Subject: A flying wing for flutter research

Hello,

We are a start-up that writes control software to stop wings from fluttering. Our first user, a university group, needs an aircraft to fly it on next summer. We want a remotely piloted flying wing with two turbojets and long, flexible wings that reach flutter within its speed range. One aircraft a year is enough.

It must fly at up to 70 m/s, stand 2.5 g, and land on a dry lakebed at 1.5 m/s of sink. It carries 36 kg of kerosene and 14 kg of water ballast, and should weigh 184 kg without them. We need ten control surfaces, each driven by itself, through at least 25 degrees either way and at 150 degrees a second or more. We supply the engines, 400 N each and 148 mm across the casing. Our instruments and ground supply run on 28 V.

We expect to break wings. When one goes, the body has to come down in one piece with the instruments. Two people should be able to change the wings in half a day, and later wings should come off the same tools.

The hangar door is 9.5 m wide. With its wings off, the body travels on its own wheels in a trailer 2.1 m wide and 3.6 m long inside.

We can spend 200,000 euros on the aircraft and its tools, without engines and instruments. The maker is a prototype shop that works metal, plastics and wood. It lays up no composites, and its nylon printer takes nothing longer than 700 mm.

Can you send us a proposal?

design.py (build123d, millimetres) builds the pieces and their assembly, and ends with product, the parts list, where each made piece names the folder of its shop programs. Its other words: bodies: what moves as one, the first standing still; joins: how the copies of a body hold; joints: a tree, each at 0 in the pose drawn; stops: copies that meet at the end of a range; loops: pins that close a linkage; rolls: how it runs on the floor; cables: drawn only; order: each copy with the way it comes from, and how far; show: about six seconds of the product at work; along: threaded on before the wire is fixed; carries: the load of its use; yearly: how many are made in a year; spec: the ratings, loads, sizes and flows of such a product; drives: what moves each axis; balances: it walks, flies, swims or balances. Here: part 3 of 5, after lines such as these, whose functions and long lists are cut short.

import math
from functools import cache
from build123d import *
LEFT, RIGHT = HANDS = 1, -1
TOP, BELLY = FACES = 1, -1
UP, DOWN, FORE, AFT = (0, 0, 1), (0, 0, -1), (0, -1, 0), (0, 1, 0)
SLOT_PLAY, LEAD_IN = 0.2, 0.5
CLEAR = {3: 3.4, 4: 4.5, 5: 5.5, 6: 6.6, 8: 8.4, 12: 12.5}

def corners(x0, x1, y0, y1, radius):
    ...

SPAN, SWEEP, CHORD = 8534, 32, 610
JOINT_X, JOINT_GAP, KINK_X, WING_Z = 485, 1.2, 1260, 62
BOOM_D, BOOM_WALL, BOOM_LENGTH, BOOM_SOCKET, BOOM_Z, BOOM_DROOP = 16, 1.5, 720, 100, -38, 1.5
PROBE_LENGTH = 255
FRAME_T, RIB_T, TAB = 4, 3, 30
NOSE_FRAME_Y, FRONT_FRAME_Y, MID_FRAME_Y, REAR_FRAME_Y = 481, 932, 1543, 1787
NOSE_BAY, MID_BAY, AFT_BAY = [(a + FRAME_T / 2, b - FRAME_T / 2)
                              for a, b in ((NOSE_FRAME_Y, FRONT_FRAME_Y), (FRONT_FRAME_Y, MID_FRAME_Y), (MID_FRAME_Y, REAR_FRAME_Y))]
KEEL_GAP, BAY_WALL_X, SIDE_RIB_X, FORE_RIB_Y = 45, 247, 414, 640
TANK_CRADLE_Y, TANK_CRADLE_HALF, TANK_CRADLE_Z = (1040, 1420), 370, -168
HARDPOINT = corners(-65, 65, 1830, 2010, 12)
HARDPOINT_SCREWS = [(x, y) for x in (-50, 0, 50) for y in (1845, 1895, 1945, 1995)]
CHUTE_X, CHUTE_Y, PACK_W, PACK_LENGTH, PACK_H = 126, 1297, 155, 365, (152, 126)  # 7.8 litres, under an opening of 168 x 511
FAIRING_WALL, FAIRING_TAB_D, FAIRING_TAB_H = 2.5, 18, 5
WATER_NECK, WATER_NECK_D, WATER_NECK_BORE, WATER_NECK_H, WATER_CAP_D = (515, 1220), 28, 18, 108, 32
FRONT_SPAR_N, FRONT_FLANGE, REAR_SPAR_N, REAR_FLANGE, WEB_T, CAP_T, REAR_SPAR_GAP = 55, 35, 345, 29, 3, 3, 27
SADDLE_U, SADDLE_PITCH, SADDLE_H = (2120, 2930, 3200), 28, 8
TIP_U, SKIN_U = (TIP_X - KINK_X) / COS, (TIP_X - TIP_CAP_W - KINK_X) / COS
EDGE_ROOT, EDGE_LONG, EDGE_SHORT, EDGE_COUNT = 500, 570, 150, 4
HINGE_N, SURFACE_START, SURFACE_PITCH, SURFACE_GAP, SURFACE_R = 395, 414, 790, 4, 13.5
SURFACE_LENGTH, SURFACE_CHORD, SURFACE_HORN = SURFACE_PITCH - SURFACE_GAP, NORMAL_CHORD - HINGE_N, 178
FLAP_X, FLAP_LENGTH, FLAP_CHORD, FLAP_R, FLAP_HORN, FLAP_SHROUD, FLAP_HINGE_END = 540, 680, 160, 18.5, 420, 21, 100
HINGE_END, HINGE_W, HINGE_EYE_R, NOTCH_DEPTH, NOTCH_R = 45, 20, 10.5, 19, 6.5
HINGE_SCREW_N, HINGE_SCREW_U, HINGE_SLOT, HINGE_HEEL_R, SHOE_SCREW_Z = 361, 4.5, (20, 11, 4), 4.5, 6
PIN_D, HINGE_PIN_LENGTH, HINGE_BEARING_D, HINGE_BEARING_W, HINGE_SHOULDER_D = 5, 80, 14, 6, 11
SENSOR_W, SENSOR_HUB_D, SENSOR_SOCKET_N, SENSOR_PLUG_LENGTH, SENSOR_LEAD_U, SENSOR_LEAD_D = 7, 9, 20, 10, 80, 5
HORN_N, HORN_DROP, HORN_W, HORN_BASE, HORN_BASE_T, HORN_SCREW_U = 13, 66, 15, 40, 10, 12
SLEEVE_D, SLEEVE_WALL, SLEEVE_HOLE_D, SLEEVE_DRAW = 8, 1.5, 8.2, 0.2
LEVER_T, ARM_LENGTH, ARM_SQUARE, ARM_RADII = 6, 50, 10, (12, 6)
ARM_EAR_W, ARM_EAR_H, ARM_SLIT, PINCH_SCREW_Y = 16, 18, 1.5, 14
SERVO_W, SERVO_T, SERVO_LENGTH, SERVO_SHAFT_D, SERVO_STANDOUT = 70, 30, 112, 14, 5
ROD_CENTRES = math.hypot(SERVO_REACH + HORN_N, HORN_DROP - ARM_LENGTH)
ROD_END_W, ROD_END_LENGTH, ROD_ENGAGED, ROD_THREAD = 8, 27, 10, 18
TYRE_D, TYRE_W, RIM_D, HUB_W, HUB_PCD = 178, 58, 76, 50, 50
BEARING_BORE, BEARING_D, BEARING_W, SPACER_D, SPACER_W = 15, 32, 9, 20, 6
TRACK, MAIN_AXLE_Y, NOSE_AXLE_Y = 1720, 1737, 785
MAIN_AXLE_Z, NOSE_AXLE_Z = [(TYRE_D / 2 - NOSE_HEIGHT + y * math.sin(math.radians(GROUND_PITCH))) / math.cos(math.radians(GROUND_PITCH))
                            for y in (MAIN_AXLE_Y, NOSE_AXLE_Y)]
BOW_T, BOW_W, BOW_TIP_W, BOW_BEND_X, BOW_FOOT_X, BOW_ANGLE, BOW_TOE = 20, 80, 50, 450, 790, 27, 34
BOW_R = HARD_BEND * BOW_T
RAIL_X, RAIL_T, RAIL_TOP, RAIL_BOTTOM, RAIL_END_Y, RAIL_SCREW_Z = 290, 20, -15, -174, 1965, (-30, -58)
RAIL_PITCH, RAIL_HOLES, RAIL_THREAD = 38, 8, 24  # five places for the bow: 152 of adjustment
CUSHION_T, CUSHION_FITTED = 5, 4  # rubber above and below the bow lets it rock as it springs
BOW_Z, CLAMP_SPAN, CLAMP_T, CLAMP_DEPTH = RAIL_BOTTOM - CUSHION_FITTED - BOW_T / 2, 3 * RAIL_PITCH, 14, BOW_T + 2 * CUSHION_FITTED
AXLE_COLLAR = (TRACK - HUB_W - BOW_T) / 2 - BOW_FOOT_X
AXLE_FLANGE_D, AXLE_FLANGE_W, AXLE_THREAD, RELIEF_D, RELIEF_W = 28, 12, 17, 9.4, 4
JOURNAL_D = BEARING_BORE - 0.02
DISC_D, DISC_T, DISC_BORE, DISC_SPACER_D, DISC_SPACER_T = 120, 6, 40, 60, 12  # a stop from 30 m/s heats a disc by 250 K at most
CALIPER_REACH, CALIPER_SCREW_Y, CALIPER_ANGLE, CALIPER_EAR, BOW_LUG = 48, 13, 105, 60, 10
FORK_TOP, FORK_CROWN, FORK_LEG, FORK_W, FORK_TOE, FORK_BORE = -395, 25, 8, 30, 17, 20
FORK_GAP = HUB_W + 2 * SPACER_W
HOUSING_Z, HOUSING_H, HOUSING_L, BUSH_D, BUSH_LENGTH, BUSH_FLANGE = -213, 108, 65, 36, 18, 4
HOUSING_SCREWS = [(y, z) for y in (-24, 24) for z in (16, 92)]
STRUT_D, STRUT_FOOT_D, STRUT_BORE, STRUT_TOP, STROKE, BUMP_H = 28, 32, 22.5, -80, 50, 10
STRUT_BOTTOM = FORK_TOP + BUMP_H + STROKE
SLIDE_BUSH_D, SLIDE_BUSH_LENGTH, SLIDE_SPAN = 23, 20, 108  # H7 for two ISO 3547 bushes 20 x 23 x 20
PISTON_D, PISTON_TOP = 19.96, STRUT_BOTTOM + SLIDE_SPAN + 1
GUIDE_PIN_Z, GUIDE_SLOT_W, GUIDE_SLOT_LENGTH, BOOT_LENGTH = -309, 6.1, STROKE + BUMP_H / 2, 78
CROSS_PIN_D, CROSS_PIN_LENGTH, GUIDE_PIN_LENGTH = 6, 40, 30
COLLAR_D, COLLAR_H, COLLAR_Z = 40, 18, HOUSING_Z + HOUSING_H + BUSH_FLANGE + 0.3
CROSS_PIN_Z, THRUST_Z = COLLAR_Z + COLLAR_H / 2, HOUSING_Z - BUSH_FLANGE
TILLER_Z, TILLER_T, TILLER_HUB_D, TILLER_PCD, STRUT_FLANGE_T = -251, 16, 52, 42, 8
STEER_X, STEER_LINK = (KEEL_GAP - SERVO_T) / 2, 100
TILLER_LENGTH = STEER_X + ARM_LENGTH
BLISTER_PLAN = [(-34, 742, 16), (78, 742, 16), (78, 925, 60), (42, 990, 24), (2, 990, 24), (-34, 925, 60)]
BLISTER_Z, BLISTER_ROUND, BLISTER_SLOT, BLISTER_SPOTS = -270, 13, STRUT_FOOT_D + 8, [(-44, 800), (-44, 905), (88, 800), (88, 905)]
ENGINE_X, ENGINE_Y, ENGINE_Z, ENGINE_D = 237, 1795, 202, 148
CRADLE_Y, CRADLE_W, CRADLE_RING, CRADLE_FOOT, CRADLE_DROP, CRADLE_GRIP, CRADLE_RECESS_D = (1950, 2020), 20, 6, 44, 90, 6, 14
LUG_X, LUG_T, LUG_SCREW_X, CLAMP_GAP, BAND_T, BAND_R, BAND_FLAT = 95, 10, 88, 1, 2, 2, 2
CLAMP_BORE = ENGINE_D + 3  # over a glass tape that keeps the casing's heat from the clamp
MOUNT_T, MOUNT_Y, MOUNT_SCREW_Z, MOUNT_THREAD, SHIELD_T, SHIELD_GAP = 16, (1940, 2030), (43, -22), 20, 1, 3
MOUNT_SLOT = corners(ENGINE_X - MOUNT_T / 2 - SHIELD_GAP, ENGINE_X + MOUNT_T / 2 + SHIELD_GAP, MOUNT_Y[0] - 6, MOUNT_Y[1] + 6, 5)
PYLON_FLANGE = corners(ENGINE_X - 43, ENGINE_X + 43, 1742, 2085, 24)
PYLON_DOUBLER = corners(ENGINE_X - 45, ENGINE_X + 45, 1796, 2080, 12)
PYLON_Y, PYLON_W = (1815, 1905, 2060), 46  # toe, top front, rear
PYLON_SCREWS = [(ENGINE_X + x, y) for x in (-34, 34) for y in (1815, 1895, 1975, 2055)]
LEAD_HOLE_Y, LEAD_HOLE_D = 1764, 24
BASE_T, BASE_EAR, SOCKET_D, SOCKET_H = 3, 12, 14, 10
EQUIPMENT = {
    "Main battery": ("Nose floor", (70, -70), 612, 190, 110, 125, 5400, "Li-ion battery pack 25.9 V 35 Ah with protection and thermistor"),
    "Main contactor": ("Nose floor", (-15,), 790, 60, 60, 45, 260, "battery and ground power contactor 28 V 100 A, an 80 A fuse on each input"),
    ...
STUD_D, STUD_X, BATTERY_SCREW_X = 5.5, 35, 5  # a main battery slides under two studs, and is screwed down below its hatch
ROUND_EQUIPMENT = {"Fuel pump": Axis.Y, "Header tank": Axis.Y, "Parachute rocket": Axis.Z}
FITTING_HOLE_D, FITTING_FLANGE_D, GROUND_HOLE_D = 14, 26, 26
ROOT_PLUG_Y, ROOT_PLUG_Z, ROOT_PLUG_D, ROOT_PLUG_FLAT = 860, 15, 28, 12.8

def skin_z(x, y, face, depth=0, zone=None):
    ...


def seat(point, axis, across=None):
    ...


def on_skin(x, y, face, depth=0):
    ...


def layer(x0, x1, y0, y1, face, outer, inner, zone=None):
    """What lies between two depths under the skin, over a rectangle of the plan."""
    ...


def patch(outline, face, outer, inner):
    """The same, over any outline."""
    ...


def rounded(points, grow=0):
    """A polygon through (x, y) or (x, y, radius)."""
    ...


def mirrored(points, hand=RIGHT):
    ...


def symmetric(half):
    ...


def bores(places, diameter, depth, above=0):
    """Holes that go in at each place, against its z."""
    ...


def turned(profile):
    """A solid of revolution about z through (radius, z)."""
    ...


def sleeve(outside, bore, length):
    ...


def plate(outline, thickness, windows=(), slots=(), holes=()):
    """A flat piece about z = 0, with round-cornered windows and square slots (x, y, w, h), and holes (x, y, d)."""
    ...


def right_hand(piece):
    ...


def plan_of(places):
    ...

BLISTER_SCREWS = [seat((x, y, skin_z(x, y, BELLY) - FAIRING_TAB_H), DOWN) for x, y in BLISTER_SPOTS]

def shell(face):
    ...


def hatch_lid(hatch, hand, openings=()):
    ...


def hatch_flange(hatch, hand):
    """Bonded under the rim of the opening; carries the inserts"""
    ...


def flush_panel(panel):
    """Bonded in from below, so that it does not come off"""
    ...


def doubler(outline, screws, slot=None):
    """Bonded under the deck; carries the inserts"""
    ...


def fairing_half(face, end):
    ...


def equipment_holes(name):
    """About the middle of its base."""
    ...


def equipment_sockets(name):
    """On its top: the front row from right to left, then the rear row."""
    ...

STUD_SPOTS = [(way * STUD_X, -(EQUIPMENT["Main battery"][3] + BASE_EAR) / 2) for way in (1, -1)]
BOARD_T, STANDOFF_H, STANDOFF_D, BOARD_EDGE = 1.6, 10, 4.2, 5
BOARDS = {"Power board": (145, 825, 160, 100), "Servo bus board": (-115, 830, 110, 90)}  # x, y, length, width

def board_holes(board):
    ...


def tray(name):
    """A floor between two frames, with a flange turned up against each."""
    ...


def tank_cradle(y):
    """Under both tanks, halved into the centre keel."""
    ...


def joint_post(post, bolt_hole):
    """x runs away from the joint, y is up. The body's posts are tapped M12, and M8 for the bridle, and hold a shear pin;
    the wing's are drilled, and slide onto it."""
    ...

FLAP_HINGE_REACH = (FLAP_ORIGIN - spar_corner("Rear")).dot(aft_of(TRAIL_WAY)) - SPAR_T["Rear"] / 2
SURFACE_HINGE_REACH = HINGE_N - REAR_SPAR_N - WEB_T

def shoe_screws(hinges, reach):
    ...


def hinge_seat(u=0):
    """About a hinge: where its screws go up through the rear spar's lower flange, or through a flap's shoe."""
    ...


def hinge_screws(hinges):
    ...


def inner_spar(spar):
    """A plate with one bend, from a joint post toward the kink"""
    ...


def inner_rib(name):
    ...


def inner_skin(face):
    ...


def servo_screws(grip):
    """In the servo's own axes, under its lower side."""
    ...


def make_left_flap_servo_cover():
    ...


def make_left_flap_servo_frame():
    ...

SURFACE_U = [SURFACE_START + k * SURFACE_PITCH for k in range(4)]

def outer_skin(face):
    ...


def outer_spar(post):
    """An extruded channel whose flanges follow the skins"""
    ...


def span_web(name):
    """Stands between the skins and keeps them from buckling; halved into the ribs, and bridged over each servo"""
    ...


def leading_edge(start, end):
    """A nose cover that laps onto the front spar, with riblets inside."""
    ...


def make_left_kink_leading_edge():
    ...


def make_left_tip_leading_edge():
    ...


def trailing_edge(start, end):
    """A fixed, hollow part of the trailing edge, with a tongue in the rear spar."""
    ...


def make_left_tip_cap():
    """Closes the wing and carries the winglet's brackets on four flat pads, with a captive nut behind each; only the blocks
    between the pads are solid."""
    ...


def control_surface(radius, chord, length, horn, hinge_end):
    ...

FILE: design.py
def horn_sleeve(radius):
    """Keeps a horn's screw from crushing the profile"""
    return sleeve(SLEEVE_D, SLEEVE_D - 2 * SLEEVE_WALL, 2 * radius - SLEEVE_DRAW)


HINGE_BRACKET = Plane.YZ.location
HINGE_HEEL, HINGE_LIP = -SURFACE_HINGE_REACH, REAR_SPAR_N + REAR_FLANGE - HINGE_N
HINGE_SEAT = HINGE_BEARING_D - 0.02, (HINGE_W + HINGE_BEARING_W) / 2  # N7 for a GE5C bearing, pressed against the shoulder


def make_hinge_bracket():
    """About the hinge's axis z; its foot slides into the rear spar's channel, and is screwed from below."""
    half = (REAR_SPAR_GAP - SLOT_PLAY) / 2
    side = [(0, HINGE_EYE_R), (HINGE_LIP, half), (HINGE_HEEL, half, HINGE_HEEL_R + 0.5)]
    with BuildPart() as part:
        with BuildSketch():
            Circle(HINGE_EYE_R)
            add(rounded(side + [(x, -y, *rest) for x, y, *rest in side[::-1]]))
            Circle(HINGE_SHOULDER_D / 2, mode=Mode.SUBTRACT)
        extrude(amount=HINGE_W / 2, both=True)
        add(bores([Pos(0, 0, HINGE_W / 2)], *HINGE_SEAT), mode=Mode.SUBTRACT)
        chamfer(part.edges().filter_by(lambda e: e.is_closed and abs(e.center().Z) > HINGE_BEARING_W), LEAD_IN)
        add(bores(hinge_screws([HINGE_BRACKET.inverse()]), 4, 13), mode=Mode.SUBTRACT)
    return part.part


def make_hinge_shoe():
    """Gives a flap's bracket the same channel on the inner rear spar"""
    screw_seat = HINGE_BRACKET.inverse() * hinge_seat()
    spot, normal = screw_seat.position, screw_seat.z_axis.direction
    jaw = [(x, spot.Y - (x - spot.X) * normal.X / normal.Y) for x in (-FLAP_HINGE_REACH, HINGE_LIP)]
    jaw += [(HINGE_LIP, -REAR_SPAR_GAP / 2), (HINGE_HEEL, -REAR_SPAR_GAP / 2, HINGE_HEEL_R)]
    with BuildPart() as part:
        add(plate(rounded(jaw + [(x, -y, *rest) for x, y, *rest in jaw[::-1]]), HINGE_W))
        add(bores(hinge_screws([HINGE_BRACKET.inverse()]), CLEAR[4], 2 * CAP_T, 1), mode=Mode.SUBTRACT)
        add(bores(shoe_screws([HINGE_BRACKET.inverse()], FLAP_HINGE_REACH), 4, 15), mode=Mode.SUBTRACT)
    return part.part


def horn(radius):
    """A tee under the surface; x is along the hinge, y = 0 its chord plane."""
    base, tip = -radius - HORN_BASE_T, -HORN_DROP - 7
    with BuildPart() as part:
        add(plate(rounded(symmetric([(LEVER_T / 2, tip, 1), (LEVER_T / 2, base, 4.5), (HORN_BASE / 2, base, 3),
                                     (HORN_BASE / 2, -radius)])), HORN_W))
        add(bores([seat((u, -radius, 0), AFT) for u in (HORN_SCREW_U, -HORN_SCREW_U)], 4, HORN_BASE_T), mode=Mode.SUBTRACT)
        add(bores([seat((LEVER_T / 2, -HORN_DROP, 0), (1, 0, 0))], 4, LEVER_T), mode=Mode.SUBTRACT)
    return part.part


def lever(hub, tip, length):
    """Two circles and their tangents; the small one lies at y = -length."""
    lean = math.asin((hub - tip) / length)
    side = [(radius * math.cos(lean), y - radius * math.sin(lean)) for radius, y in ((hub, 0), (tip, -length))]
    with BuildSketch() as sketch:
        with BuildLine():
            other = mirrored(side)
            Line(*side)
            Line(*other)
            ThreePointArc(side[0], (0, hub), other[0])
            ThreePointArc(side[1], (0, -length - tip), other[1])
        make_face()
    return sketch.sketch


PINCH_SCREW = seat((ARM_EAR_W / 2, PINCH_SCREW_Y, LEVER_T / 2), (1, 0, 0))


def arm_outline():
    with BuildSketch() as sketch:
        add(lever(*ARM_RADII, ARM_LENGTH))
        add(rounded(corners(-ARM_EAR_W / 2, ARM_EAR_W / 2, 0, ARM_EAR_H, 1)))
        Rectangle(ARM_SLIT, 2 * ARM_EAR_H, align=(Align.CENTER, Align.MIN), mode=Mode.SUBTRACT)
    return sketch.sketch


def make_servo_arm():
    """A screw across its slit clamps it on the servo's square, without play."""
    with BuildPart() as part:
        with BuildSketch():
            add(arm_outline())
            Rectangle(ARM_SQUARE, ARM_SQUARE, mode=Mode.SUBTRACT)
            with Locations((0, -ARM_LENGTH)):
                Circle(2, mode=Mode.SUBTRACT)
        extrude(amount=LEVER_T)
        add(bores([PINCH_SCREW], CLEAR[3], ARM_EAR_W / 2) + bores([PINCH_SCREW], 3, ARM_EAR_W), mode=Mode.SUBTRACT)
    return part.part


def pushrod(centres):
    """M5 at both ends; z = 0 is the eye of the first rod end."""
    free = ROD_END_LENGTH - ROD_ENGAGED
    with BuildPart() as part:
        with BuildSketch(Plane.XY.offset(free)):
            Circle(2.5)
        extrude(amount=round(centres - 2 * free))
        chamfer(part.edges().filter_by(GeomType.CIRCLE), 0.5)
    return part.part


# ---------------------------------------------------------------- landing gear

BOW_WAY = Vector(math.cos(math.radians(BOW_ANGLE)), 0, -math.sin(math.radians(BOW_ANGLE)))
BOW_LEG = (BOW_FOOT_X - BOW_BEND_X) / BOW_WAY.X
BOW_KNEE_Z = BOW_Z + BOW_LEG * BOW_WAY.Z
BOW_SETBACKS = [(BOW_R + BOW_T / 2) * math.tan(math.radians(angle / 2)) for angle in (BOW_ANGLE, 90 - BOW_ANGLE)]

BOW_FOOT = BOW_KNEE_Z - BOW_SETBACKS[1] - MAIN_AXLE_Z + BOW_TOE
CALIPER_SCREWS = [seat((-BOW_T, way * CALIPER_SCREW_Y, CALIPER_REACH), (-1, 0, 0)) for way in (1, -1)]


def bow_lugs():
    """They stand inboard of the clamps, and keep the bow from creeping sideways"""
    face, edge = RAIL_X - RAIL_T / 2 - SLOT_PLAY, BOW_W / 2
    half = [(face - 50, edge - 1), (face - 16, edge + BOW_LUG, 10), (face, edge + BOW_LUG, 1), (face, edge, 4), (RAIL_X, edge)]
    with BuildSketch() as sketch:
        for hand in HANDS:
            add(rounded(mirrored(half + [(x, -y, *rest) for x, y, *rest in half[::-1]], hand)))
    return sketch.sketch


def make_main_gear_bow():
    """One flat spring from wheel to wheel; its legs taper, and each foot has an ear for the brake."""
    def side(w):
        shoulder, knee = (w * math.tan(math.radians(angle / 2)) for angle in (BOW_ANGLE, 90 - BOW_ANGLE))
        radius = BOW_R + BOW_T / 2 + w
        return symmetric([(BOW_FOOT_X + w, MAIN_AXLE_Z - BOW_TOE), (BOW_FOOT_X + w, BOW_KNEE_Z + knee, radius),
                          (BOW_BEND_X + shoulder, BOW_Z + w, radius)])

    taper = [(BOW_SETBACKS[0], BOW_W / 2), (BOW_LEG - BOW_SETBACKS[1], BOW_TIP_W / 2), (2 * BOW_LEG, BOW_TIP_W / 2), (2 * BOW_LEG, BOW_W),
             (BOW_SETBACKS[0], BOW_W)]
    with BuildPart() as part:
        extrude(Plane.XZ * rounded(side(BOW_T / 2) + side(-BOW_T / 2)[::-1]), amount=BOW_W / 2, both=True)
        for hand in HANDS:
            way = Vector(hand * BOW_WAY.X, 0, BOW_WAY.Z)
            for edge in (AFT, FORE):
                leg = Plane((hand * BOW_BEND_X, 0, BOW_Z), x_dir=way, z_dir=way.cross(Vector(edge)))
                extrude(leg * rounded(taper), amount=150, both=True, mode=Mode.SUBTRACT)
        extrude(Pos(0, 0, BOW_Z) * bow_lugs(), amount=BOW_T / 2, both=True)
        with Locations(*[(hand * BOW_FOOT_X, 0, MAIN_AXLE_Z - BOW_TOE) for hand in HANDS]):
            Box(BOW_T, CALIPER_EAR, math.floor(BOW_FOOT), align=(Align.CENTER, Align.MAX, Align.MIN))
        add(bores([seat((0, 0, MAIN_AXLE_Z), (1, 0, 0))], CLEAR[12], TRACK, TRACK), mode=Mode.SUBTRACT)
        add(bores([Pos(0, 0, MAIN_AXLE_Z) * Rot(CALIPER_ANGLE, 0, 0) * screw for screw in CALIPER_SCREWS], CLEAR[5], TRACK, TRACK),
            mode=Mode.SUBTRACT)
    return part.part


def make_gear_rail():
    """Stands between two frames, through the belly; x is the aircraft's y."""
    front, rear = AFT_BAY
    under = [math.floor(skin_z(RAIL_X - RAIL_T / 2, y, BELLY)) - 2 for y in (front, rear, RAIL_END_Y)]
    outline = [(front, RAIL_TOP, 3), (front, under[0], 10), (front + 35, RAIL_BOTTOM, 10), (RAIL_END_Y - 65, RAIL_BOTTOM, 20),
               (RAIL_END_Y, RAIL_BOTTOM + 75, 20),
               (RAIL_END_Y, under[2], 3), (rear, under[1] - 6, 6.5), (rear, RAIL_TOP, 3)]
    row = [seat((MAIN_AXLE_Y + (k - (RAIL_HOLES - 1) / 2) * RAIL_PITCH, RAIL_BOTTOM, 0), FORE) for k in range(RAIL_HOLES)]
    ends = [seat((y, z, 0), (way, 0, 0)) for y, way in ((front, -1), (rear, 1)) for z in RAIL_SCREW_Z]
    with BuildPart() as part:
        add(plate(rounded(outline), RAIL_T, [((front + rear) / 2, -56, 160, 54)]))
        add(bores(row + ends, 8, RAIL_THREAD + 2), mode=Mode.SUBTRACT)
    return part.part


def make_gear_clamp():
    """Closes on the rail's foot, y = 0, and squeezes the bow between its cushions."""
    end, floor = CLAMP_SPAN / 2 + 10, -CLAMP_DEPTH
    with BuildPart() as part:
        add(plate(rounded(symmetric([(end, floor - CLAMP_T, 3), (end, 0), (BOW_W / 2 + 4.5, 0), (BOW_W / 2 + 4.5, floor, 4.5)])), RAIL_T))
        add(bores([seat((way * CLAMP_SPAN / 2, 0, 0), AFT) for way in (1, -1)], CLEAR[8], CLAMP_DEPTH + CLAMP_T), mode=Mode.SUBTRACT)
    return part.part


def make_gear_cushion():
    return plate(Rectangle(RAIL_T, BOW_W), CUSHION_T)


def stud(root, way, length):
    """The profile of an M12 end, from its relief outward."""
    return [(r, root + way * z) for r, z in ((RELIEF_D / 2, 0), (RELIEF_D / 2, RELIEF_W), (6, RELIEF_W), (6, length - 1.2), (4.8, length),
                                             (0, length))]


def journal(start, end):
    return [(JOURNAL_D / 2, start), (JOURNAL_D / 2, end - 0.5), (JOURNAL_D / 2 - 0.5, end), *stud(end, 1, AXLE_THREAD + RELIEF_W)]


MAIN_JOURNAL_END = AXLE_COLLAR + HUB_W + SPACER_W - RELIEF_W
NOSE_JOURNAL_END = FORK_GAP + 2 * FORK_LEG - RELIEF_W
MAIN_AXLE = [*stud(0, -1, BOW_T + AXLE_THREAD)[::-1], (AXLE_FLANGE_D / 2, 0), (AXLE_FLANGE_D / 2, AXLE_FLANGE_W),
             (SPACER_D / 2, AXLE_FLANGE_W + 4), (SPACER_D / 2, AXLE_COLLAR),
             *journal(AXLE_COLLAR, MAIN_JOURNAL_END)]
NOSE_AXLE = [(0, -5), (10, -5), (11, -4), (11, 0), *journal(0, NOSE_JOURNAL_END)]
PISTON_LENGTH = PISTON_TOP - FORK_TOP + FORK_CROWN
PISTON_SEAT_D = FORK_BORE - 0.02
PISTON = [(0, 0), (PISTON_SEAT_D / 2 - 1, 0), (PISTON_SEAT_D / 2, 1), (PISTON_SEAT_D / 2, FORK_CROWN - 1), (PISTON_D / 2, FORK_CROWN),
          (PISTON_D / 2, PISTON_LENGTH - 1), (PISTON_D / 2 - 1, PISTON_LENGTH), (0, PISTON_LENGTH)]
HUB_SCREWS = [Rot(0, 0, 90 * k) * Pos(HUB_PCD / 2, 0, 0) for k in range(4)]


def hub_ring(outside, thickness):
    with BuildPart() as part:
        add(sleeve(outside, DISC_BORE, thickness))
        add(bores(HUB_SCREWS, CLEAR[4], 0, thickness), mode=Mode.SUBTRACT)
    return part.part


SIDEWAYS = (1, 0, 0)
FLANGE_Z = TILLER_Z + TILLER_T, TILLER_Z + TILLER_T + STRUT_FLANGE_T
STRUT_JOURNAL_D = STRUT_D - 0.03  # f7, in bushes that close to 28 H7
STRUT = [(0, STRUT_BOTTOM), (STRUT_FOOT_D / 2 - LEAD_IN, STRUT_BOTTOM), (STRUT_FOOT_D / 2, STRUT_BOTTOM + LEAD_IN),
         (STRUT_FOOT_D / 2, FLANGE_Z[0]), (TILLER_HUB_D / 2, FLANGE_Z[0]), (TILLER_HUB_D / 2, FLANGE_Z[1]), (BUSH_D / 2, FLANGE_Z[1]),
         (BUSH_D / 2, THRUST_Z), (STRUT_JOURNAL_D / 2, THRUST_Z), (STRUT_JOURNAL_D / 2, STRUT_TOP - 1),
         (STRUT_JOURNAL_D / 2 - 1, STRUT_TOP), (0, STRUT_TOP)]
TILLER_SCREWS = [Rot(0, 0, 45 + 90 * k) * seat((TILLER_PCD / 2, 0, TILLER_Z), DOWN) for k in range(4)]


def cross_hole(z, way=SIDEWAYS, diameter=CROSS_PIN_D):
    return bores([seat((0, 0, z), way)], diameter, 30, 30)


def make_strut_housing():
    with BuildPart() as part:
        with BuildSketch():
            Rectangle(KEEL_GAP, HOUSING_L)
            Circle(BUSH_D / 2, mode=Mode.SUBTRACT)
        extrude(amount=HOUSING_H)
        chamfer(part.edges().filter_by(GeomType.CIRCLE).filter_by(lambda e: e.is_closed), LEAD_IN)
        add(bores([seat((hand * KEEL_GAP / 2, y, z), (hand, 0, 0)) for hand in HANDS for y, z in HOUSING_SCREWS], 6, 17),
            mode=Mode.SUBTRACT)
    return part.part


def make_nose_strut():
    """Its shoulder bears on the lower bush, and its flange takes the tiller. The piston's guide pin steers in two slots."""
    with BuildPart() as part:
        add(turned(STRUT))
        Hole(STRUT_BORE / 2)
        add(bores([seat((0, 0, STRUT_BOTTOM), DOWN)], SLIDE_BUSH_D, SLIDE_SPAN), mode=Mode.SUBTRACT)
        chamfer(part.edges().group_by(Axis.Z)[0].sort_by(SortBy.RADIUS)[0], LEAD_IN)
        add(cross_hole(CROSS_PIN_Z) + bores(TILLER_SCREWS, 4, TILLER_T + STRUT_FLANGE_T), mode=Mode.SUBTRACT)
        with BuildSketch(Plane.YZ):
            with Locations((0, GUIDE_PIN_Z + GUIDE_SLOT_LENGTH / 2)):
                SlotCenterToCenter(GUIDE_SLOT_LENGTH, GUIDE_SLOT_W, rotation=90)
        extrude(amount=STRUT_FOOT_D, both=True, mode=Mode.SUBTRACT)
    return part.part


def make_nose_piston():
    with BuildPart() as part:
        add(turned(PISTON))
        add(cross_hole(FORK_CROWN / 2, AFT) + cross_hole(GUIDE_PIN_Z - FORK_TOP + FORK_CROWN), mode=Mode.SUBTRACT)
        add(bores([Pos(0, 0, PISTON_LENGTH)], 8, GAS_STUD + 6), mode=Mode.SUBTRACT)
    return part.part


def make_strut_collar():
    """Pinned through the strut, it keeps the leg up in its bushes."""
    with BuildPart() as part:
        add(sleeve(COLLAR_D, STRUT_D + 0.02, COLLAR_H))
        add(cross_hole(COLLAR_H / 2), mode=Mode.SUBTRACT)
    return part.part


def make_tiller():
    holes = [(0, 0, STRUT_FOOT_D + 0.1), (0, -TILLER_LENGTH, 4), *((x, y, CLEAR[4]) for x, y in plan_of(TILLER_SCREWS))]
    return plate(lever(TILLER_HUB_D / 2, 7, TILLER_LENGTH), TILLER_T, holes=holes)


def blister_form(inset):
    with BuildPart() as part:
        extrude(Pos(0, 0, BLISTER_Z + inset) * rounded(BLISTER_PLAN, -inset), amount=80, dir=UP)
        fillet(part.edges().group_by(Axis.Z)[0], BLISTER_ROUND - inset)
    return part.part


def make_steering_cover():
    """A blister over the tiller and its rod; its slot passes over the leg from behind."""
    middle = (BLISTER_PLAN[0][0] + BLISTER_PLAN[1][0]) / 2
    with BuildPart() as part:
        add(blister_form(0))
        for screw in BLISTER_SCREWS:
            with BuildSketch(Plane(screw.position - Vector(math.copysign(6, screw.position.X - middle), 0, 0))):
                SlotCenterToCenter(12, FAIRING_TAB_D)
            extrude(amount=14)
        add(blister_form(FAIRING_WALL), mode=Mode.SUBTRACT)
        box = part.part.bounding_box()
        add(layer(box.min.X - 4, box.max.X + 4, box.min.Y - 4, box.max.Y + 4, BELLY, -0.1, 80), mode=Mode.SUBTRACT)
        add(bores(BLISTER_SCREWS, CLEAR[4], 16, 1), mode=Mode.SUBTRACT)
        with BuildSketch(Plane((0, NOSE_AXLE_Y - BLISTER_SLOT / 2, BLISTER_Z))):
            SlotCenterToCenter(BLISTER_SLOT, BLISTER_SLOT, rotation=90)
        extrude(amount=80, mode=Mode.SUBTRACT)
    return part.part


def make_nose_fork():
    """About the axle; y is up."""
    top, inner, outer = FORK_TOP - NOSE_AXLE_Z, FORK_GAP / 2, FORK_GAP / 2 + FORK_LEG
    half = [(16, top, 6), (outer, top - 22, 20), (outer, -FORK_TOE, 2), (inner, -FORK_TOE, 2), (inner, top - FORK_CROWN, 20)]
    with BuildPart() as part:
        add(plate(rounded(symmetric(half)), FORK_W, holes=[(0, top - FORK_CROWN / 2, CROSS_PIN_D)]))
        add(bores([seat((0, top, 0), AFT)], FORK_BORE, FORK_CROWN + 5), mode=Mode.SUBTRACT)
        add(bores([seat((outer, 0, 0), (1, 0, 0))], BEARING_BORE, 2 * outer), mode=Mode.SUBTRACT)
    return part.part


# ---------------------------------------------------------------- engine mounts

MOUNT_ROOT_Y, MOUNT_TOP = REAR_FRAME_Y + FRAME_T / 2, ENGINE_Z - CRADLE_DROP - SHIELD_T
PYLON_TOP = MOUNT_TOP - SHIELD_GAP


def make_engine_mount():
    """Bolted to the rear frame, it rises inside the pylon to both cradles; x runs aft from the frame"""
    front, rear = (y - MOUNT_ROOT_Y for y in MOUNT_Y)
    outline = [(0, -32, 2), (rear, -18, 10), (rear, MOUNT_TOP, 2), (front, MOUNT_TOP, 2), (front, 20, 8), (0, 54, 2)]
    windows = [[(26, -21, 7), (front - 4, -14, 7), (front - 4, 11, 7), (26, 38, 7)],
               [(front + 10, -13, 7), (rear - 10, -9, 7), (rear - 10, MOUNT_TOP - 25, 7), (front + 10, MOUNT_TOP - 25, 7)]]
    holes = [seat((0, z, 0), (-1, 0, 0)) for z in MOUNT_SCREW_Z] + [seat((y - MOUNT_ROOT_Y, MOUNT_TOP, 0), AFT) for y in CRADLE_Y]
    with BuildPart() as part:
        with BuildSketch():
            add(rounded(outline))
            add([rounded(window) for window in windows], mode=Mode.SUBTRACT)
        extrude(amount=MOUNT_T / 2, both=True)
        add(bores(holes, 8, MOUNT_THREAD), mode=Mode.SUBTRACT)
    return part.part


def make_heat_shield():
    """Roofs the pylon, with an air gap under it."""
    outline = rounded(corners(-PYLON_W / 2, PYLON_W / 2, PYLON_Y[1] - 10, PYLON_Y[2], 16))
    return plate(outline, SHIELD_T, holes=[(0, y, CLEAR[8]) for y in CRADLE_Y])


@cache
def make_left_pylon():
    """A fairing round the engine mount, which it does not touch."""
    toe, front, rear = PYLON_Y
    side = [(toe, 0), (rear, 0), (rear, PYLON_TOP, 10), (front, PYLON_TOP, 30), (toe, PYLON_TOP - 32, 10)]
    with BuildPart() as part:
        extrude(rounded(corners(ENGINE_X - PYLON_W / 2, ENGINE_X + PYLON_W / 2, toe + 1, rear - 1, 16)), amount=ENGINE_Z)
        extrude(Plane.YZ * rounded(side), amount=JOINT_X, mode=Mode.INTERSECT)
        add(layer(ENGINE_X - 40, ENGINE_X + 40, toe - 10, rear + 10, TOP, -2, 100), mode=Mode.SUBTRACT)
        add(patch(rounded(PYLON_FLANGE), TOP, -4, -0.05))
        extrude(rounded(corners(ENGINE_X - 16, ENGINE_X + 16, front, rear - 12, 10)), amount=PYLON_TOP - 5, mode=Mode.SUBTRACT)
        add(bores([on_skin(*p, TOP) for p in PYLON_SCREWS], CLEAR[4], 1, 6), mode=Mode.SUBTRACT)
        extrude(rounded(MOUNT_SLOT), amount=ENGINE_Z, mode=Mode.SUBTRACT)
        add(bores([Pos(ENGINE_X, LEAD_HOLE_Y, PYLON_TOP)], LEAD_HOLE_D, PYLON_TOP), mode=Mode.SUBTRACT)
    return part.part


CRADLE_SCREWS = [seat((0, CRADLE_GRIP - CRADLE_DROP, 0), AFT)]
BAND_SCREWS = [seat((way * LUG_SCREW_X, BAND_T, 0), AFT) for way in (1, -1)]


def make_engine_cradle():
    """The lower half of the clamp, about the engine's axis; y is up."""
    radius, lug = CLAMP_BORE / 2, -CLAMP_GAP - LUG_T
    with BuildPart() as part:
        with BuildSketch() as sketch:
            Circle(radius + CRADLE_RING)
            Rectangle(2 * LUG_X, -2 * lug)
            Rectangle(CRADLE_FOOT, 2 * CRADLE_DROP)
            fillet([v for v in sketch.vertices() if v.Y < 0 and abs(math.hypot(v.X, v.Y) - radius - CRADLE_RING) < 0.01], 4.5)
            Circle(radius, mode=Mode.SUBTRACT)
            with Locations((0, -CLAMP_GAP)):
                Rectangle(4 * radius, 2 * radius, align=(Align.CENTER, Align.MIN), mode=Mode.SUBTRACT)
        extrude(amount=CRADLE_W / 2, both=True)
        add(bores(CRADLE_SCREWS, CLEAR[8], CRADLE_GRIP) + bores(CRADLE_SCREWS, CRADLE_RECESS_D, 0, 15) + bores(BAND_SCREWS, 5, 15),
            mode=Mode.SUBTRACT)
    return part.part


BAND_REACH = CLAMP_BORE / 2 + BAND_T + BAND_R
BAND_ANGLE = math.acos((BAND_T + BAND_R) / math.hypot(BAND_REACH, BAND_FLAT)) - math.atan(BAND_FLAT / BAND_REACH)
BAND_HEEL = BAND_REACH * math.sin(BAND_ANGLE) + BAND_FLAT * math.cos(BAND_ANGLE)


def make_engine_band():
    """The upper half of the clamp; two screws draw it down onto the casing."""
    way = Vector(math.sin(BAND_ANGLE), math.cos(BAND_ANGLE))
    with BuildPart() as part:
        with BuildSketch():
            with BuildLine():
                for w in (0, BAND_T):
                    x, y = (CLAMP_BORE / 2 + w) * way.X, (CLAMP_BORE / 2 + w) * way.Y
                    ThreePointArc((x, y), (0, CLAMP_BORE / 2 + w), (-x, y))
                    for hand in HANDS:
                        straight = Line((hand * x, y), (hand * (x + BAND_FLAT * way.Y), y - BAND_FLAT * way.X))
                        Line((hand * LUG_X, w), (hand * BAND_HEEL, w))
                        TangentArc((hand * BAND_HEEL, w), straight @ 1, tangent=(-hand, 0))
                for hand in HANDS:
                    Line((hand * LUG_X, 0), (hand * LUG_X, BAND_T))
            make_face()
        extrude(amount=CRADLE_W / 2, both=True)
        add(bores(BAND_SCREWS, CLEAR[5], BAND_T), mode=Mode.SUBTRACT)
    return part.part


# ---------------------------------------------------------------- the pieces of each family

def make_upper_shell():
    return shell(TOP)


def make_lower_shell():
    return shell(BELLY)


def make_left_nose_hatch():
    return hatch_lid("nose", LEFT)


def make_left_pump_hatch():
    return hatch_lid("pump", LEFT)


def make_left_nose_flange():
    return hatch_flange("nose", LEFT)


def make_left_bay_flange():
    return hatch_flange("bay", LEFT)


def make_left_pump_flange():
    return hatch_flange("pump", LEFT)


def make_right_nose_hatch():
    return hatch_lid("nose", RIGHT)


def make_right_pump_hatch():
    return hatch_lid("pump", RIGHT)


def make_right_nose_flange():
    return hatch_flange("nose", RIGHT)


def make_right_bay_flange():
    return hatch_flange("bay", RIGHT)


def make_right_pump_flange():
    return hatch_flange("pump", RIGHT)


def make_left_fuel_panel():
    return flush_panel("fuel")


def make_right_fuel_panel():
    return right_hand(flush_panel("fuel"))


def make_left_oval_panel():
    return flush_panel("oval")


def make_right_oval_panel():
    return right_hand(flush_panel("oval"))


def make_left_tail_panel():
    return flush_panel("tail")


def make_right_tail_panel():
    return right_hand(flush_panel("tail"))


def make_hardpoint():
    return doubler(HARDPOINT, HARDPOINT_SCREWS)


def make_left_pylon_doubler():
    return doubler(PYLON_DOUBLER, PYLON_SCREWS, MOUNT_SLOT)


def make_right_pylon_doubler():
    return right_hand(doubler(PYLON_DOUBLER, PYLON_SCREWS, MOUNT_SLOT))


def make_left_upper_fairing_nose():
    return fairing_half(TOP, FORE)


def make_right_upper_fairing_nose():
    return right_hand(fairing_half(TOP, FORE))


def make_left_upper_fairing_tail():
    return fairing_half(TOP, AFT)


def make_right_upper_fairing_tail():
    return right_hand(fairing_half(TOP, AFT))


def make_left_inner_upper_skin():
    return inner_skin(TOP)


def make_right_inner_upper_skin():
    return right_hand(inner_skin(TOP))


def make_left_outer_upper_skin():
    return outer_skin(TOP)


def make_right_outer_upper_skin():
    return right_hand(outer_skin(TOP))


def make_left_lower_fairing_nose():
    return fairing_half(BELLY, FORE)


def make_right_lower_fairing_nose():
    return right_hand(fairing_half(BELLY, FORE))


def make_left_lower_fairing_tail():
    return fairing_half(BELLY, AFT)


def make_right_lower_fairing_tail():
    return right_hand(fairing_half(BELLY, AFT))


def make_left_inner_lower_skin():
    return inner_skin(BELLY)


def make_right_inner_lower_skin():
    return right_hand(inner_skin(BELLY))


def make_left_outer_lower_skin():
    return outer_skin(BELLY)


def make_right_outer_lower_skin():
    return right_hand(outer_skin(BELLY))


def make_nose_floor():
    return tray("Nose floor")


def make_left_deck():
    return tray("Left deck")


def make_right_deck():
    return tray("Right deck")


def make_aft_tray():
    return tray("Aft tray")


def make_front_tank_cradle():
    return tank_cradle(TANK_CRADLE_Y[0])


def make_rear_tank_cradle():
    return tank_cradle(TANK_CRADLE_Y[1])


def make_front_body_post():
    return joint_post("Front", 12)


def make_front_wing_post():
    return joint_post("Front", CLEAR[12])


def make_left_inner_front_spar():
    return inner_spar("Front")


def make_right_inner_front_spar():
    return right_hand(inner_spar("Front"))


def make_mid_body_post():
    return joint_post("Mid", 12)


def make_mid_wing_post():
    return joint_post("Mid", CLEAR[12])


def make_left_inner_mid_spar():
    return inner_spar("Mid")


def make_right_inner_mid_spar():
    return right_hand(inner_spar("Mid"))


def make_rear_body_post():
    return joint_post("Rear", 12)


def make_rear_wing_post():
    return joint_post("Rear", CLEAR[12])


def make_left_inner_rear_spar():
    return inner_spar("Rear")


def make_right_inner_rear_spar():
    return right_hand(inner_spar("Rear"))


def make_left_inner_diagonal_spar():
    return inner_spar("Diagonal")


def make_right_inner_diagonal_spar():
    return right_hand(inner_spar("Diagonal"))


def make_left_outer_front_spar():
    return outer_spar("Front")


def make_right_outer_front_spar():
    return right_hand(outer_spar("Front"))


def make_left_outer_rear_spar():
    return outer_spar("Rear")


def make_right_outer_rear_spar():
    return right_hand(outer_spar("Rear"))


def make_root_nose_rib():
    return inner_rib("Root nose rib")


def make_root_box_rib():
    return inner_rib("Root box rib")


def make_root_aft_rib():
    return inner_rib("Root aft rib")


def make_mid_nose_rib():
    return inner_rib("Mid nose rib")


def make_mid_box_rib():
    return inner_rib("Mid box rib")


def make_aft_box_rib():
    return inner_rib("Aft box rib")


def make_splice_rib():
    return inner_rib("Splice rib")


def make_side_web():
    return span_web("Side web")


def make_crest_web():
    return span_web("Crest web")


def make_short_web():
    return span_web("Short web")


def make_kink_rib():
    return inner_rib("Kink rib")


def make_right_flap_servo_cover():
    return right_hand(make_left_flap_servo_cover())


def make_right_flap_servo_frame():
    return right_hand(make_left_flap_servo_frame())


def make_right_kink_leading_edge():
    return right_hand(make_left_kink_leading_edge())


def make_right_tip_leading_edge():
    return right_hand(make_left_tip_leading_edge())


def make_right_tip_cap():
    return right_hand(make_left_tip_cap())


def make_right_pylon():
    return right_hand(make_left_pylon())


def make_long_leading_edge():
    return leading_edge(-EDGE_LONG / 2, EDGE_LONG / 2)


def make_short_leading_edge():
    return leading_edge(-EDGE_SHORT / 2, EDGE_SHORT / 2)


def make_kink_trailing_edge():
    return trailing_edge(0, SURFACE_START - SURFACE_GAP)


def make_tip_trailing_edge():
    return trailing_edge(SURFACE_U[-1] + SURFACE_PITCH, TIP_U + CHORD)


def make_control_surface():
    return control_surface(SURFACE_R, SURFACE_CHORD, SURFACE_LENGTH, SURFACE_HORN, HINGE_END)


def make_inner_flap():
    return control_surface(FLAP_R, FLAP_CHORD, FLAP_LENGTH, FLAP_HORN, FLAP_HINGE_END)


def make_surface_sleeve():
    return horn_sleeve(SURFACE_R)


def make_flap_sleeve():
    return horn_sleeve(FLAP_R)


def make_surface_horn():
    return horn(SURFACE_R)


def make_flap_horn():
    return horn(FLAP_R)


def make_pushrod():
    return pushrod(ROD_CENTRES)


def make_steering_rod():
    return pushrod(STEER_LINK)


def make_main_axle():
    return turned(MAIN_AXLE)


def make_nose_axle():
    return turned(NOSE_AXLE)


def make_axle_spacer():
    return sleeve(SPACER_D, BEARING_BORE + 0.1, SPACER_W)


def make_bearing_spacer():
    return sleeve(SPACER_D, BEARING_BORE + 0.1, HUB_W - 2 * BEARING_W)


def make_brake_disc():
    return hub_ring(DISC_D, DISC_T)


def make_disc_spacer():
    return hub_ring(DISC_SPACER_D, DISC_SPACER_T)


def circuit_board(board):
    with BuildPart() as part:
        with BuildSketch():
            Rectangle(*BOARDS[board][2:])
            with Locations(*board_holes(board)):
                Circle(1.6, mode=Mode.SUBTRACT)
        extrude(amount=BOARD_T)
    return part.part


def make_power_board():
    return circuit_board("Power board")


def make_servo_bus_board():
    return circuit_board("Servo bus board")


# ---------------------------------------------------------------- bought parts

HEADS = {"ISO4762": {3: (5.5, 3, 2.5), 4: (7, 4, 3), 5: (8.5, 5, 4), 6: (10, 6, 5), 8: (13, 8, 6), 12: (18, 12, 10)},
         "ISO7380": {3: (5.7, 1.65, 2), 4: (7.6, 2.2, 2.5), 5: (9.5, 2.75, 3), 6: (10.5, 3.3, 4)}}  # across, high, key


def screw(name):
    standard, size = name.split(" M")
    d, length = map(int, size.split("x"))
    head, high, key = HEADS[standard][d]
    crown = [(head / 2, high - 0.3), (head / 2 - 0.3, high)] if standard == "ISO4762" else [(head / 2, 0.15 * high),
            (0.43 * head, 0.5 * high), (0.22 * head, high)]
    with BuildPart() as part:
        add(turned([(0, -length), (d / 2 - 0.5, -length), (d / 2, 0.5 - length), (d / 2, 0), (head / 2, 0), *crown, (0, high)]))
        with BuildSketch(Plane.XY.offset(high)):
            RegularPolygon(key / 2, 6, major_radius=False)
        extrude(amount=-0.55 * high, mode=Mode.SUBTRACT)
    return part.part


def nut(d, flats, height, collar=0):
    with BuildPart() as part:
        with BuildSketch():
            RegularPolygon(flats / 2, 6, major_radius=False)
        extrude(amount=height)
        if collar:
            with Locations((0, 0, height + collar / 2)):
                Cone(0.47 * flats, 0.4 * flats, collar)
        Hole(d / 2)
    return part.part


def pin(d, length):
    return turned([(0, 0), (0.4 * d, 0), (d / 2, d / 10), (d / 2, length - d / 10), (0.4 * d, length), (0, length)])


def grooved_pin(length, grooved):
    """The ridges beside its grooves stand 0.05 over the hole."""
    r, plain = CROSS_PIN_D / 2, (length - grooved) / 2
    half = [(0, 0), (r - 0.6, 0), (r, 0.6), (r, plain), (r + 0.025, plain + 1)]
    return turned(half + [(x, length - z) for x, z in half[::-1]])


def insert(d, outside, length):
    return turned([(d / 2, 0), (outside / 2, 0), (outside / 2, -length), (d / 2, -length)])


def headed(d, length, head, high, bore=0):
    """A shank under z = 0 and a head over it."""
    return turned([(bore / 2, -length), (d / 2, -length), (d / 2, 0), (head / 2, 0), (head / 2, high), (bore / 2, high)])


def make_servo_case():
    with BuildPart() as part:
        with BuildSketch():
            RectangleRounded(SERVO_W, SERVO_T, 5)
        extrude(amount=-SERVO_LENGTH)
        Hole(SERVO_SHAFT_D / 2 + 0.03, 24)
        add(bores(servo_screws(0), 4, SERVO_T), mode=Mode.SUBTRACT)
        add(bores([Pos(0, 0, -SERVO_LENGTH)], SOCKET_D, 8))
    return part.part


def make_servo_output():
    with BuildPart() as part:
        add(bores([Pos()], SERVO_SHAFT_D, 23.9, SERVO_STANDOUT))
        with BuildSketch(Plane.XY.offset(SERVO_STANDOUT)):
            RectangleRounded(ARM_SQUARE - 0.02, ARM_SQUARE - 0.02, 0.5)
        extrude(amount=LEVER_T - 0.3)
        add(bores([Pos(0, 0, SERVO_STANDOUT + LEVER_T)], 4, 14), mode=Mode.SUBTRACT)
    return part.part


def make_hinge_encoder():
    """Its socket points along x."""
    with BuildPart() as part:
        with BuildSketch():
            Circle(10)
            Rectangle(SENSOR_SOCKET_N, 9, align=(Align.MIN, Align.CENTER))
            Circle(SENSOR_HUB_D / 2 + 0.3, mode=Mode.SUBTRACT)
        extrude(amount=SENSOR_W)
        with Locations((SENSOR_SOCKET_N, 0, SENSOR_W / 2)):
            Box(10, 7, 4, mode=Mode.SUBTRACT)
    return part.part


def make_encoder_plug():
    with BuildPart() as part:
        Box(4, 7, 10)
        Box(6, 8, SENSOR_PLUG_LENGTH, align=(Align.CENTER, Align.CENTER, Align.MIN))
    return part.part


def make_rod_end():
    """The eye's axis is x, the shank points along z."""
    with BuildPart() as part:
        Cylinder(8, 6, rotation=(0, 90, 0))
        Cylinder(4.5, ROD_END_W - 0.1, rotation=(0, 90, 0))
        add(turned([(0, 6), (2.9, 6), (4.5, 12), (4.5, ROD_END_LENGTH), (2.5, ROD_END_LENGTH), (2.5, 13), (0, 13)]))
        Cylinder(PIN_D / 2 + 0.02, 10, rotation=(0, 90, 0), mode=Mode.SUBTRACT)
    return part.part


def make_shoulder_screw():
    return turned([(0, -ROD_END_W - 8), (2, -ROD_END_W - 8), (2, -ROD_END_W), (PIN_D / 2, -ROD_END_W), (PIN_D / 2, 0), (4.5, 0), (4.5, 4),
                   (1.5, 4), (1.5, 1.5), (0, 1.5)])


def make_tyre():
    bead = HUB_W / 2 - 3
    half = [(RIM_D / 2, bead), (RIM_D / 2 + 6, bead), (RIM_D / 2 + 13, TYRE_W / 2, 14), (TYRE_D / 2, TYRE_W / 2, 26)]
    return turned(half + [(p[0], -p[1], *p[2:]) for p in half[::-1]])


def make_wheel_hub():
    side, bore = HUB_W / 2, BEARING_D - 0.015  # M7 seats for 6002 bearings
    half = [(13, side - BEARING_W), (bore / 2, side - BEARING_W), (bore / 2, side), (30, side), (31, side - 10), (35, side - 10),
            (36, side), (RIM_D / 2 + 5, side), (RIM_D / 2 + 5, side - 3), (RIM_D / 2, side - 3)]
    with BuildPart() as part:
        add(turned(half + [(r, -z) for r, z in half[::-1]]))
        add(bores([place * Pos(0, 0, 14 - side) for place in HUB_SCREWS], 4, 14), mode=Mode.SUBTRACT)
    return part.part

def make_bearing_outer_ring():
    """With its seals."""
    return turned([(13.3, 0), (BEARING_D / 2, 0), (BEARING_D / 2, BEARING_W), (13.3, BEARING_W), (13.3, BEARING_W - 0.3),
                   (10.25, BEARING_W - 0.3), (10.25, 0.3), (13.3, 0.3)])


def make_brake_caliper():
    """About the axle, x outward from the leg."""
    disc = AXLE_COLLAR - DISC_SPACER_T - DISC_T / 2
    with BuildPart() as part:
        extrude(Plane.YZ * rounded(corners(-24, 24, 38, 74, 9)), amount=disc + 9.5, dir=(1, 0, 0))
        with Locations((disc, 0, 0)):
            Cylinder(DISC_D / 2 + 2, DISC_T + 1.6, rotation=(0, 90, 0), mode=Mode.SUBTRACT)
        add(bores(CALIPER_SCREWS, 5, BOW_T + 13), mode=Mode.SUBTRACT)
    return part.part


GAS_SPRING_LENGTH, GAS_ROD_OUT, GAS_STUD = CROSS_PIN_Z - PISTON_TOP, GUIDE_SLOT_LENGTH + 1, 10


def make_gas_spring_body():
    """Its eye hangs on the collar's cross pin."""
    top, floor = GAS_SPRING_LENGTH + 8, GAS_SPRING_LENGTH - 10
    with BuildPart() as part:
        add(turned([(5.03, GAS_ROD_OUT), (11, GAS_ROD_OUT), (11, top), (0, top), (0, floor), (5.03, floor)]))
        add(cross_hole(GAS_SPRING_LENGTH, diameter=CROSS_PIN_D + 0.1), mode=Mode.SUBTRACT)
    return part.part


def make_gas_spring_rod():
    return headed(8, GAS_STUD, 10, GAS_ROD_OUT + 12)


def vanes(profile, count, thickness, pitch=0):
    """Radial blades through (radius, z), turned by pitch about their own radius."""
    middle = sum(p[1] for p in profile) / len(profile)
    with BuildPart() as blade:
        extrude(Plane.XZ * rounded(profile), amount=thickness / 2, both=True)
    return [Rot(0, 0, 360 * k / count) * blade.part.rotate(Axis((0, 0, middle), (1, 0, 0)), pitch) for k in range(count)]


def make_engine_starter():
    """The starter in the intake, inside the frame of the debris screen; z runs aft."""
    with BuildPart() as part:
        add(turned([(0, 0), (19, 0, 14), (19, 58), (8, 74), (0, 74)]))
        add(turned([(51, 52), (58, 52), (58, 58), (51, 58)]))
        add(vanes([(15, 8), (42, 14), (57, 54), (52, 54), (39, 19), (15, 13)], 6, 5))
    return part.part


def make_engine_cowl():
    radius = ENGINE_D / 2
    return turned([(60, 58, 1), (radius, 84, 40), (radius, 135), (radius - 3, 135), (radius - 3, 118), (37, 118, 18), (37, 58, 13)])


def make_engine_case():
    radius = ENGINE_D / 2
    with BuildPart() as part:
        add(turned([(radius, 135), (radius, 268, 60), (55, 302), (58, 302), (58, 308), (49, 308), (49, 302), (53, 302),
                    (radius - 1.5, 267, 60), (radius - 1.5, 135)]))
        add(turned([(7.53, 129), (62, 129), (62, 141), (18, 141), (18, 280), (30, 280), (30, 291), (7.53, 291), (7.53, 275), (13, 275),
                    (13, 145), (7.53, 145)]))  # diffuser, shaft tunnel
        add(vanes([(55, 136), (radius - 1, 136), (radius - 1, 150), (55, 150)], 8, 3))
        add(turned([(28, 282), (28, 156, 10), (64, 156, 10), (64, 256), (48, 284), (47, 284), (63, 255.5), (63, 157, 9), (29, 157, 9),
                    (29, 282)]))  # combustor
    return part.part


def make_engine_nozzle():
    with BuildPart() as part:
        add(turned([(49, 308), (56, 308), (56, 311), (50, 311), (38, 370), (37, 370), (49, 311)]))
        add(turned([(0, 310), (27, 310), (22, 335), (0, 362)]))
        add(vanes([(20, 312), (49.3, 312), (46.6, 325), (20, 325)], 3, 1.5))
    return part.part


def make_engine_rotor():
    """Radial compressor, shaft and axial turbine"""
    with BuildPart() as part:
        add(turned([(0, 76), (9, 76), (11, 125, 30), (52, 126), (52, 128), (12, 128), (12, 128.9), (7.5, 128.9), (7.5, 291.1), (12, 291.1),
                    (12, 293), (29, 293), (29, 305), (0, 305)]))
        add(vanes([(8, 84), (36, 84), (36, 119, 19.5), (56, 119), (56, 127), (8, 127)], 7, 1.2))
        add(vanes([(27, 293), (47, 293), (47, 305), (27, 305)], 17, 1.2, pitch=45))
    return part.part


def equipment(name):
    """A case on a flanged base, with its keyed sockets or ports on top."""
    length, width, height = EQUIPMENT[name][3:6]
    with BuildPart() as part:
        with BuildSketch():
            RectangleRounded(width, length + 2 * BASE_EAR, 4)
            with Locations(*equipment_holes(name)):
                Circle(CLEAR[3] / 2, mode=Mode.SUBTRACT)
            if name == "Main battery":
                with Locations(*[(x, y - BASE_EAR / 2) for x, y in STUD_SPOTS]):
                    SlotCenterToCenter(BASE_EAR, STUD_D + SLOT_PLAY, rotation=90, mode=Mode.SUBTRACT)
        extrude(amount=BASE_T)
        with Locations((0, 0, (height + 1) / 2)):
            if name not in ROUND_EQUIPMENT:
                Box(width - 2, length, height - 1)
            elif ROUND_EQUIPMENT[name] == Axis.Y:
                Cylinder((height - 1) / 2, length, rotation=(90, 0, 0))
            else:
                Cylinder(width / 2 - 1, height - 1)
        if name == "Parachute container":
            with Locations((0, 0, BASE_T + height / 2)):
                Box(PACK_W + 1, PACK_LENGTH + 1, height, mode=Mode.SUBTRACT)
        elif name not in ROUND_EQUIPMENT:
            fillet(part.edges().group_by(Axis.Z)[-1], 4)
        for socket in bores(equipment_sockets(name), SOCKET_D, SOCKET_H + 5):
            add(socket)
    return part.part


def make_parachute_pack():
    """The canopy in its bag, which the rocket draws straight up out of the container."""
    side = [(-PACK_LENGTH / 2, 0), (PACK_LENGTH / 2, 0), (PACK_LENGTH / 2, PACK_H[1]), (-PACK_LENGTH / 2, PACK_H[0])]
    with BuildPart() as part:
        extrude(Plane.YZ * rounded(side), amount=PACK_W / 2, both=True)
        fillet(part.faces().sort_by(Axis.Z)[-1].edges(), 12)
    return part.part


def make_root_socket():
    """MIL-DTL-38999/24, size 15: M28 x 1, with a flat that keeps it from turning."""
    with BuildPart() as part:
        add(headed(ROOT_PLUG_D, 18, 41, 3))
        with Locations((ROOT_PLUG_FLAT, 0, 0)):
            Box(5, ROOT_PLUG_D, 18, align=(Align.MIN, Align.CENTER, Align.MAX), mode=Mode.SUBTRACT)
    return part.part


def make_battery_stud():
    with BuildPart() as part:
        add(turned([(0, -6), (2, -6), (2, 0), (STUD_D / 2, 0), (STUD_D / 2, 3.1), (4.25, 3.1), (4.25, 5.5), (0, 5.5)]))
        with Locations((0, 0, 5.5)):
            Box(10, 1.2, 2.4, mode=Mode.SUBTRACT)
    return part.part


def make_air_data_probe():
    """Pitot-static head with vanes for angle of attack and sideslip."""
    with BuildPart() as part:
        add(turned([(0, -30), (6.4, -30), (6.4, 0), (BOOM_D / 2, 0), (BOOM_D / 2, 110), (4, 135), (4, PROBE_LENGTH, 3), (0, PROBE_LENGTH)]))
        for angle, z in ((0, 95), (-90, 60)):
            add(Rot(0, 0, angle) * vanes([(6, z), (45, z), (45, z - 38), (18, z - 30), (18, z - 3), (6, z - 3)], 1, 1.5)[0])
    return part.part


def antenna(base, blade, thickness):
    """A foot (width, length, height) with its plug through the skin, and a blade through (y, z)."""
    with BuildPart() as part:
        with BuildSketch():
            RectangleRounded(*base[:2], base[0] / 4)
        extrude(amount=base[2])
        fillet(part.edges().group_by(Axis.Z)[-1], base[2] / 2)
        add(bores([Pos()], FITTING_HOLE_D - 4, 8))
        if blade:
            extrude(Plane.YZ * rounded(blade), amount=thickness / 2, both=True)
    return part.part


def make_wing_camera():
    with BuildPart() as part:
        add(antenna((26, 40, 3), [(-14, 1), (14, 1), (14, 30), (-14, 30)], 10))
        with Locations(Pos(0, 0, 56) * Rot(0, 12, 0)):
            Box(52, 52, 62)
            with Locations(Pos(-26, 0, 0)):
                Cylinder(15, 16, rotation=(0, 90, 0))
    return part.part


def belly_fitting(length, high, dish, bore=0):
    """Its flange is dished, to seat on the belly."""
    shank = FITTING_HOLE_D / 2 - 1
    return turned([(bore / 2, -length), (shank, -length), (shank, 0), (FITTING_FLANGE_D / 2, -dish), (FITTING_FLANGE_D / 2, high), (bore / 2, high)])


def make_master_switch():
    with BuildPart() as part:
        add(belly_fitting(18, 4, 0.1))
        with BuildSketch(Plane.XY.offset(4)):
            RectangleRounded(4, 18, 1.5)
        extrude(amount=8)
    return part.part


SADDLE_SCREWS = [Pos(way * SADDLE_PITCH / 2, 0, 0) for way in (1, -1)]


def make_loom_saddle():
    """Screwed under the skin; a tie through it holds the loom."""
    with BuildPart() as part:
        Box(SADDLE_PITCH + 10, 10, SADDLE_H, align=(Align.CENTER, Align.CENTER, Align.MAX))
        with Locations((0, 0, -SADDLE_H / 2)):
            Box(6, 10, 3, mode=Mode.SUBTRACT)
        add(bores(SADDLE_SCREWS, 3, SADDLE_H), mode=Mode.SUBTRACT)
    return part.part


def water_cap(vent=0):
    return headed(WATER_NECK_BORE - 0.1, 9, WATER_CAP_D, 4, vent)


def make_accelerometer():
    with BuildPart() as part:
        Box(24, 22, 12, align=(Align.CENTER, Align.CENTER, Align.MIN))
        add(bores([Pos(0, 0, 12)], 7, 0, 5))
    return part.part


# ---------------------------------------------------------------- where each copy lies, in aircraft axes; left before right

HERE = [Pos()]
UPRIGHT = Plane.XZ.location  # a piece drawn in x and z


def station(y):
    return Pos(0, y, 0) * UPRIGHT


def buttock(*xs):
    return [Plane.YZ.offset(x).location for x in xs]


def both(places):
    """Seats on the left, then their mirror images."""
    return places + [seat(mirrored([tuple(p.position)])[0], mirrored([tuple(p.z_axis.direction)])[0]) for p in places]


def each(places, *offsets):
    return [place * offset for place in places for offset in offsets]


def sunk(places, depth):
    return each(places, Pos(0, 0, -depth))


def link(start, end, axis):
    """A rod's place: z from one eye to the other, x along their pins."""
    return seat(start.position, end.position - start.position, axis)
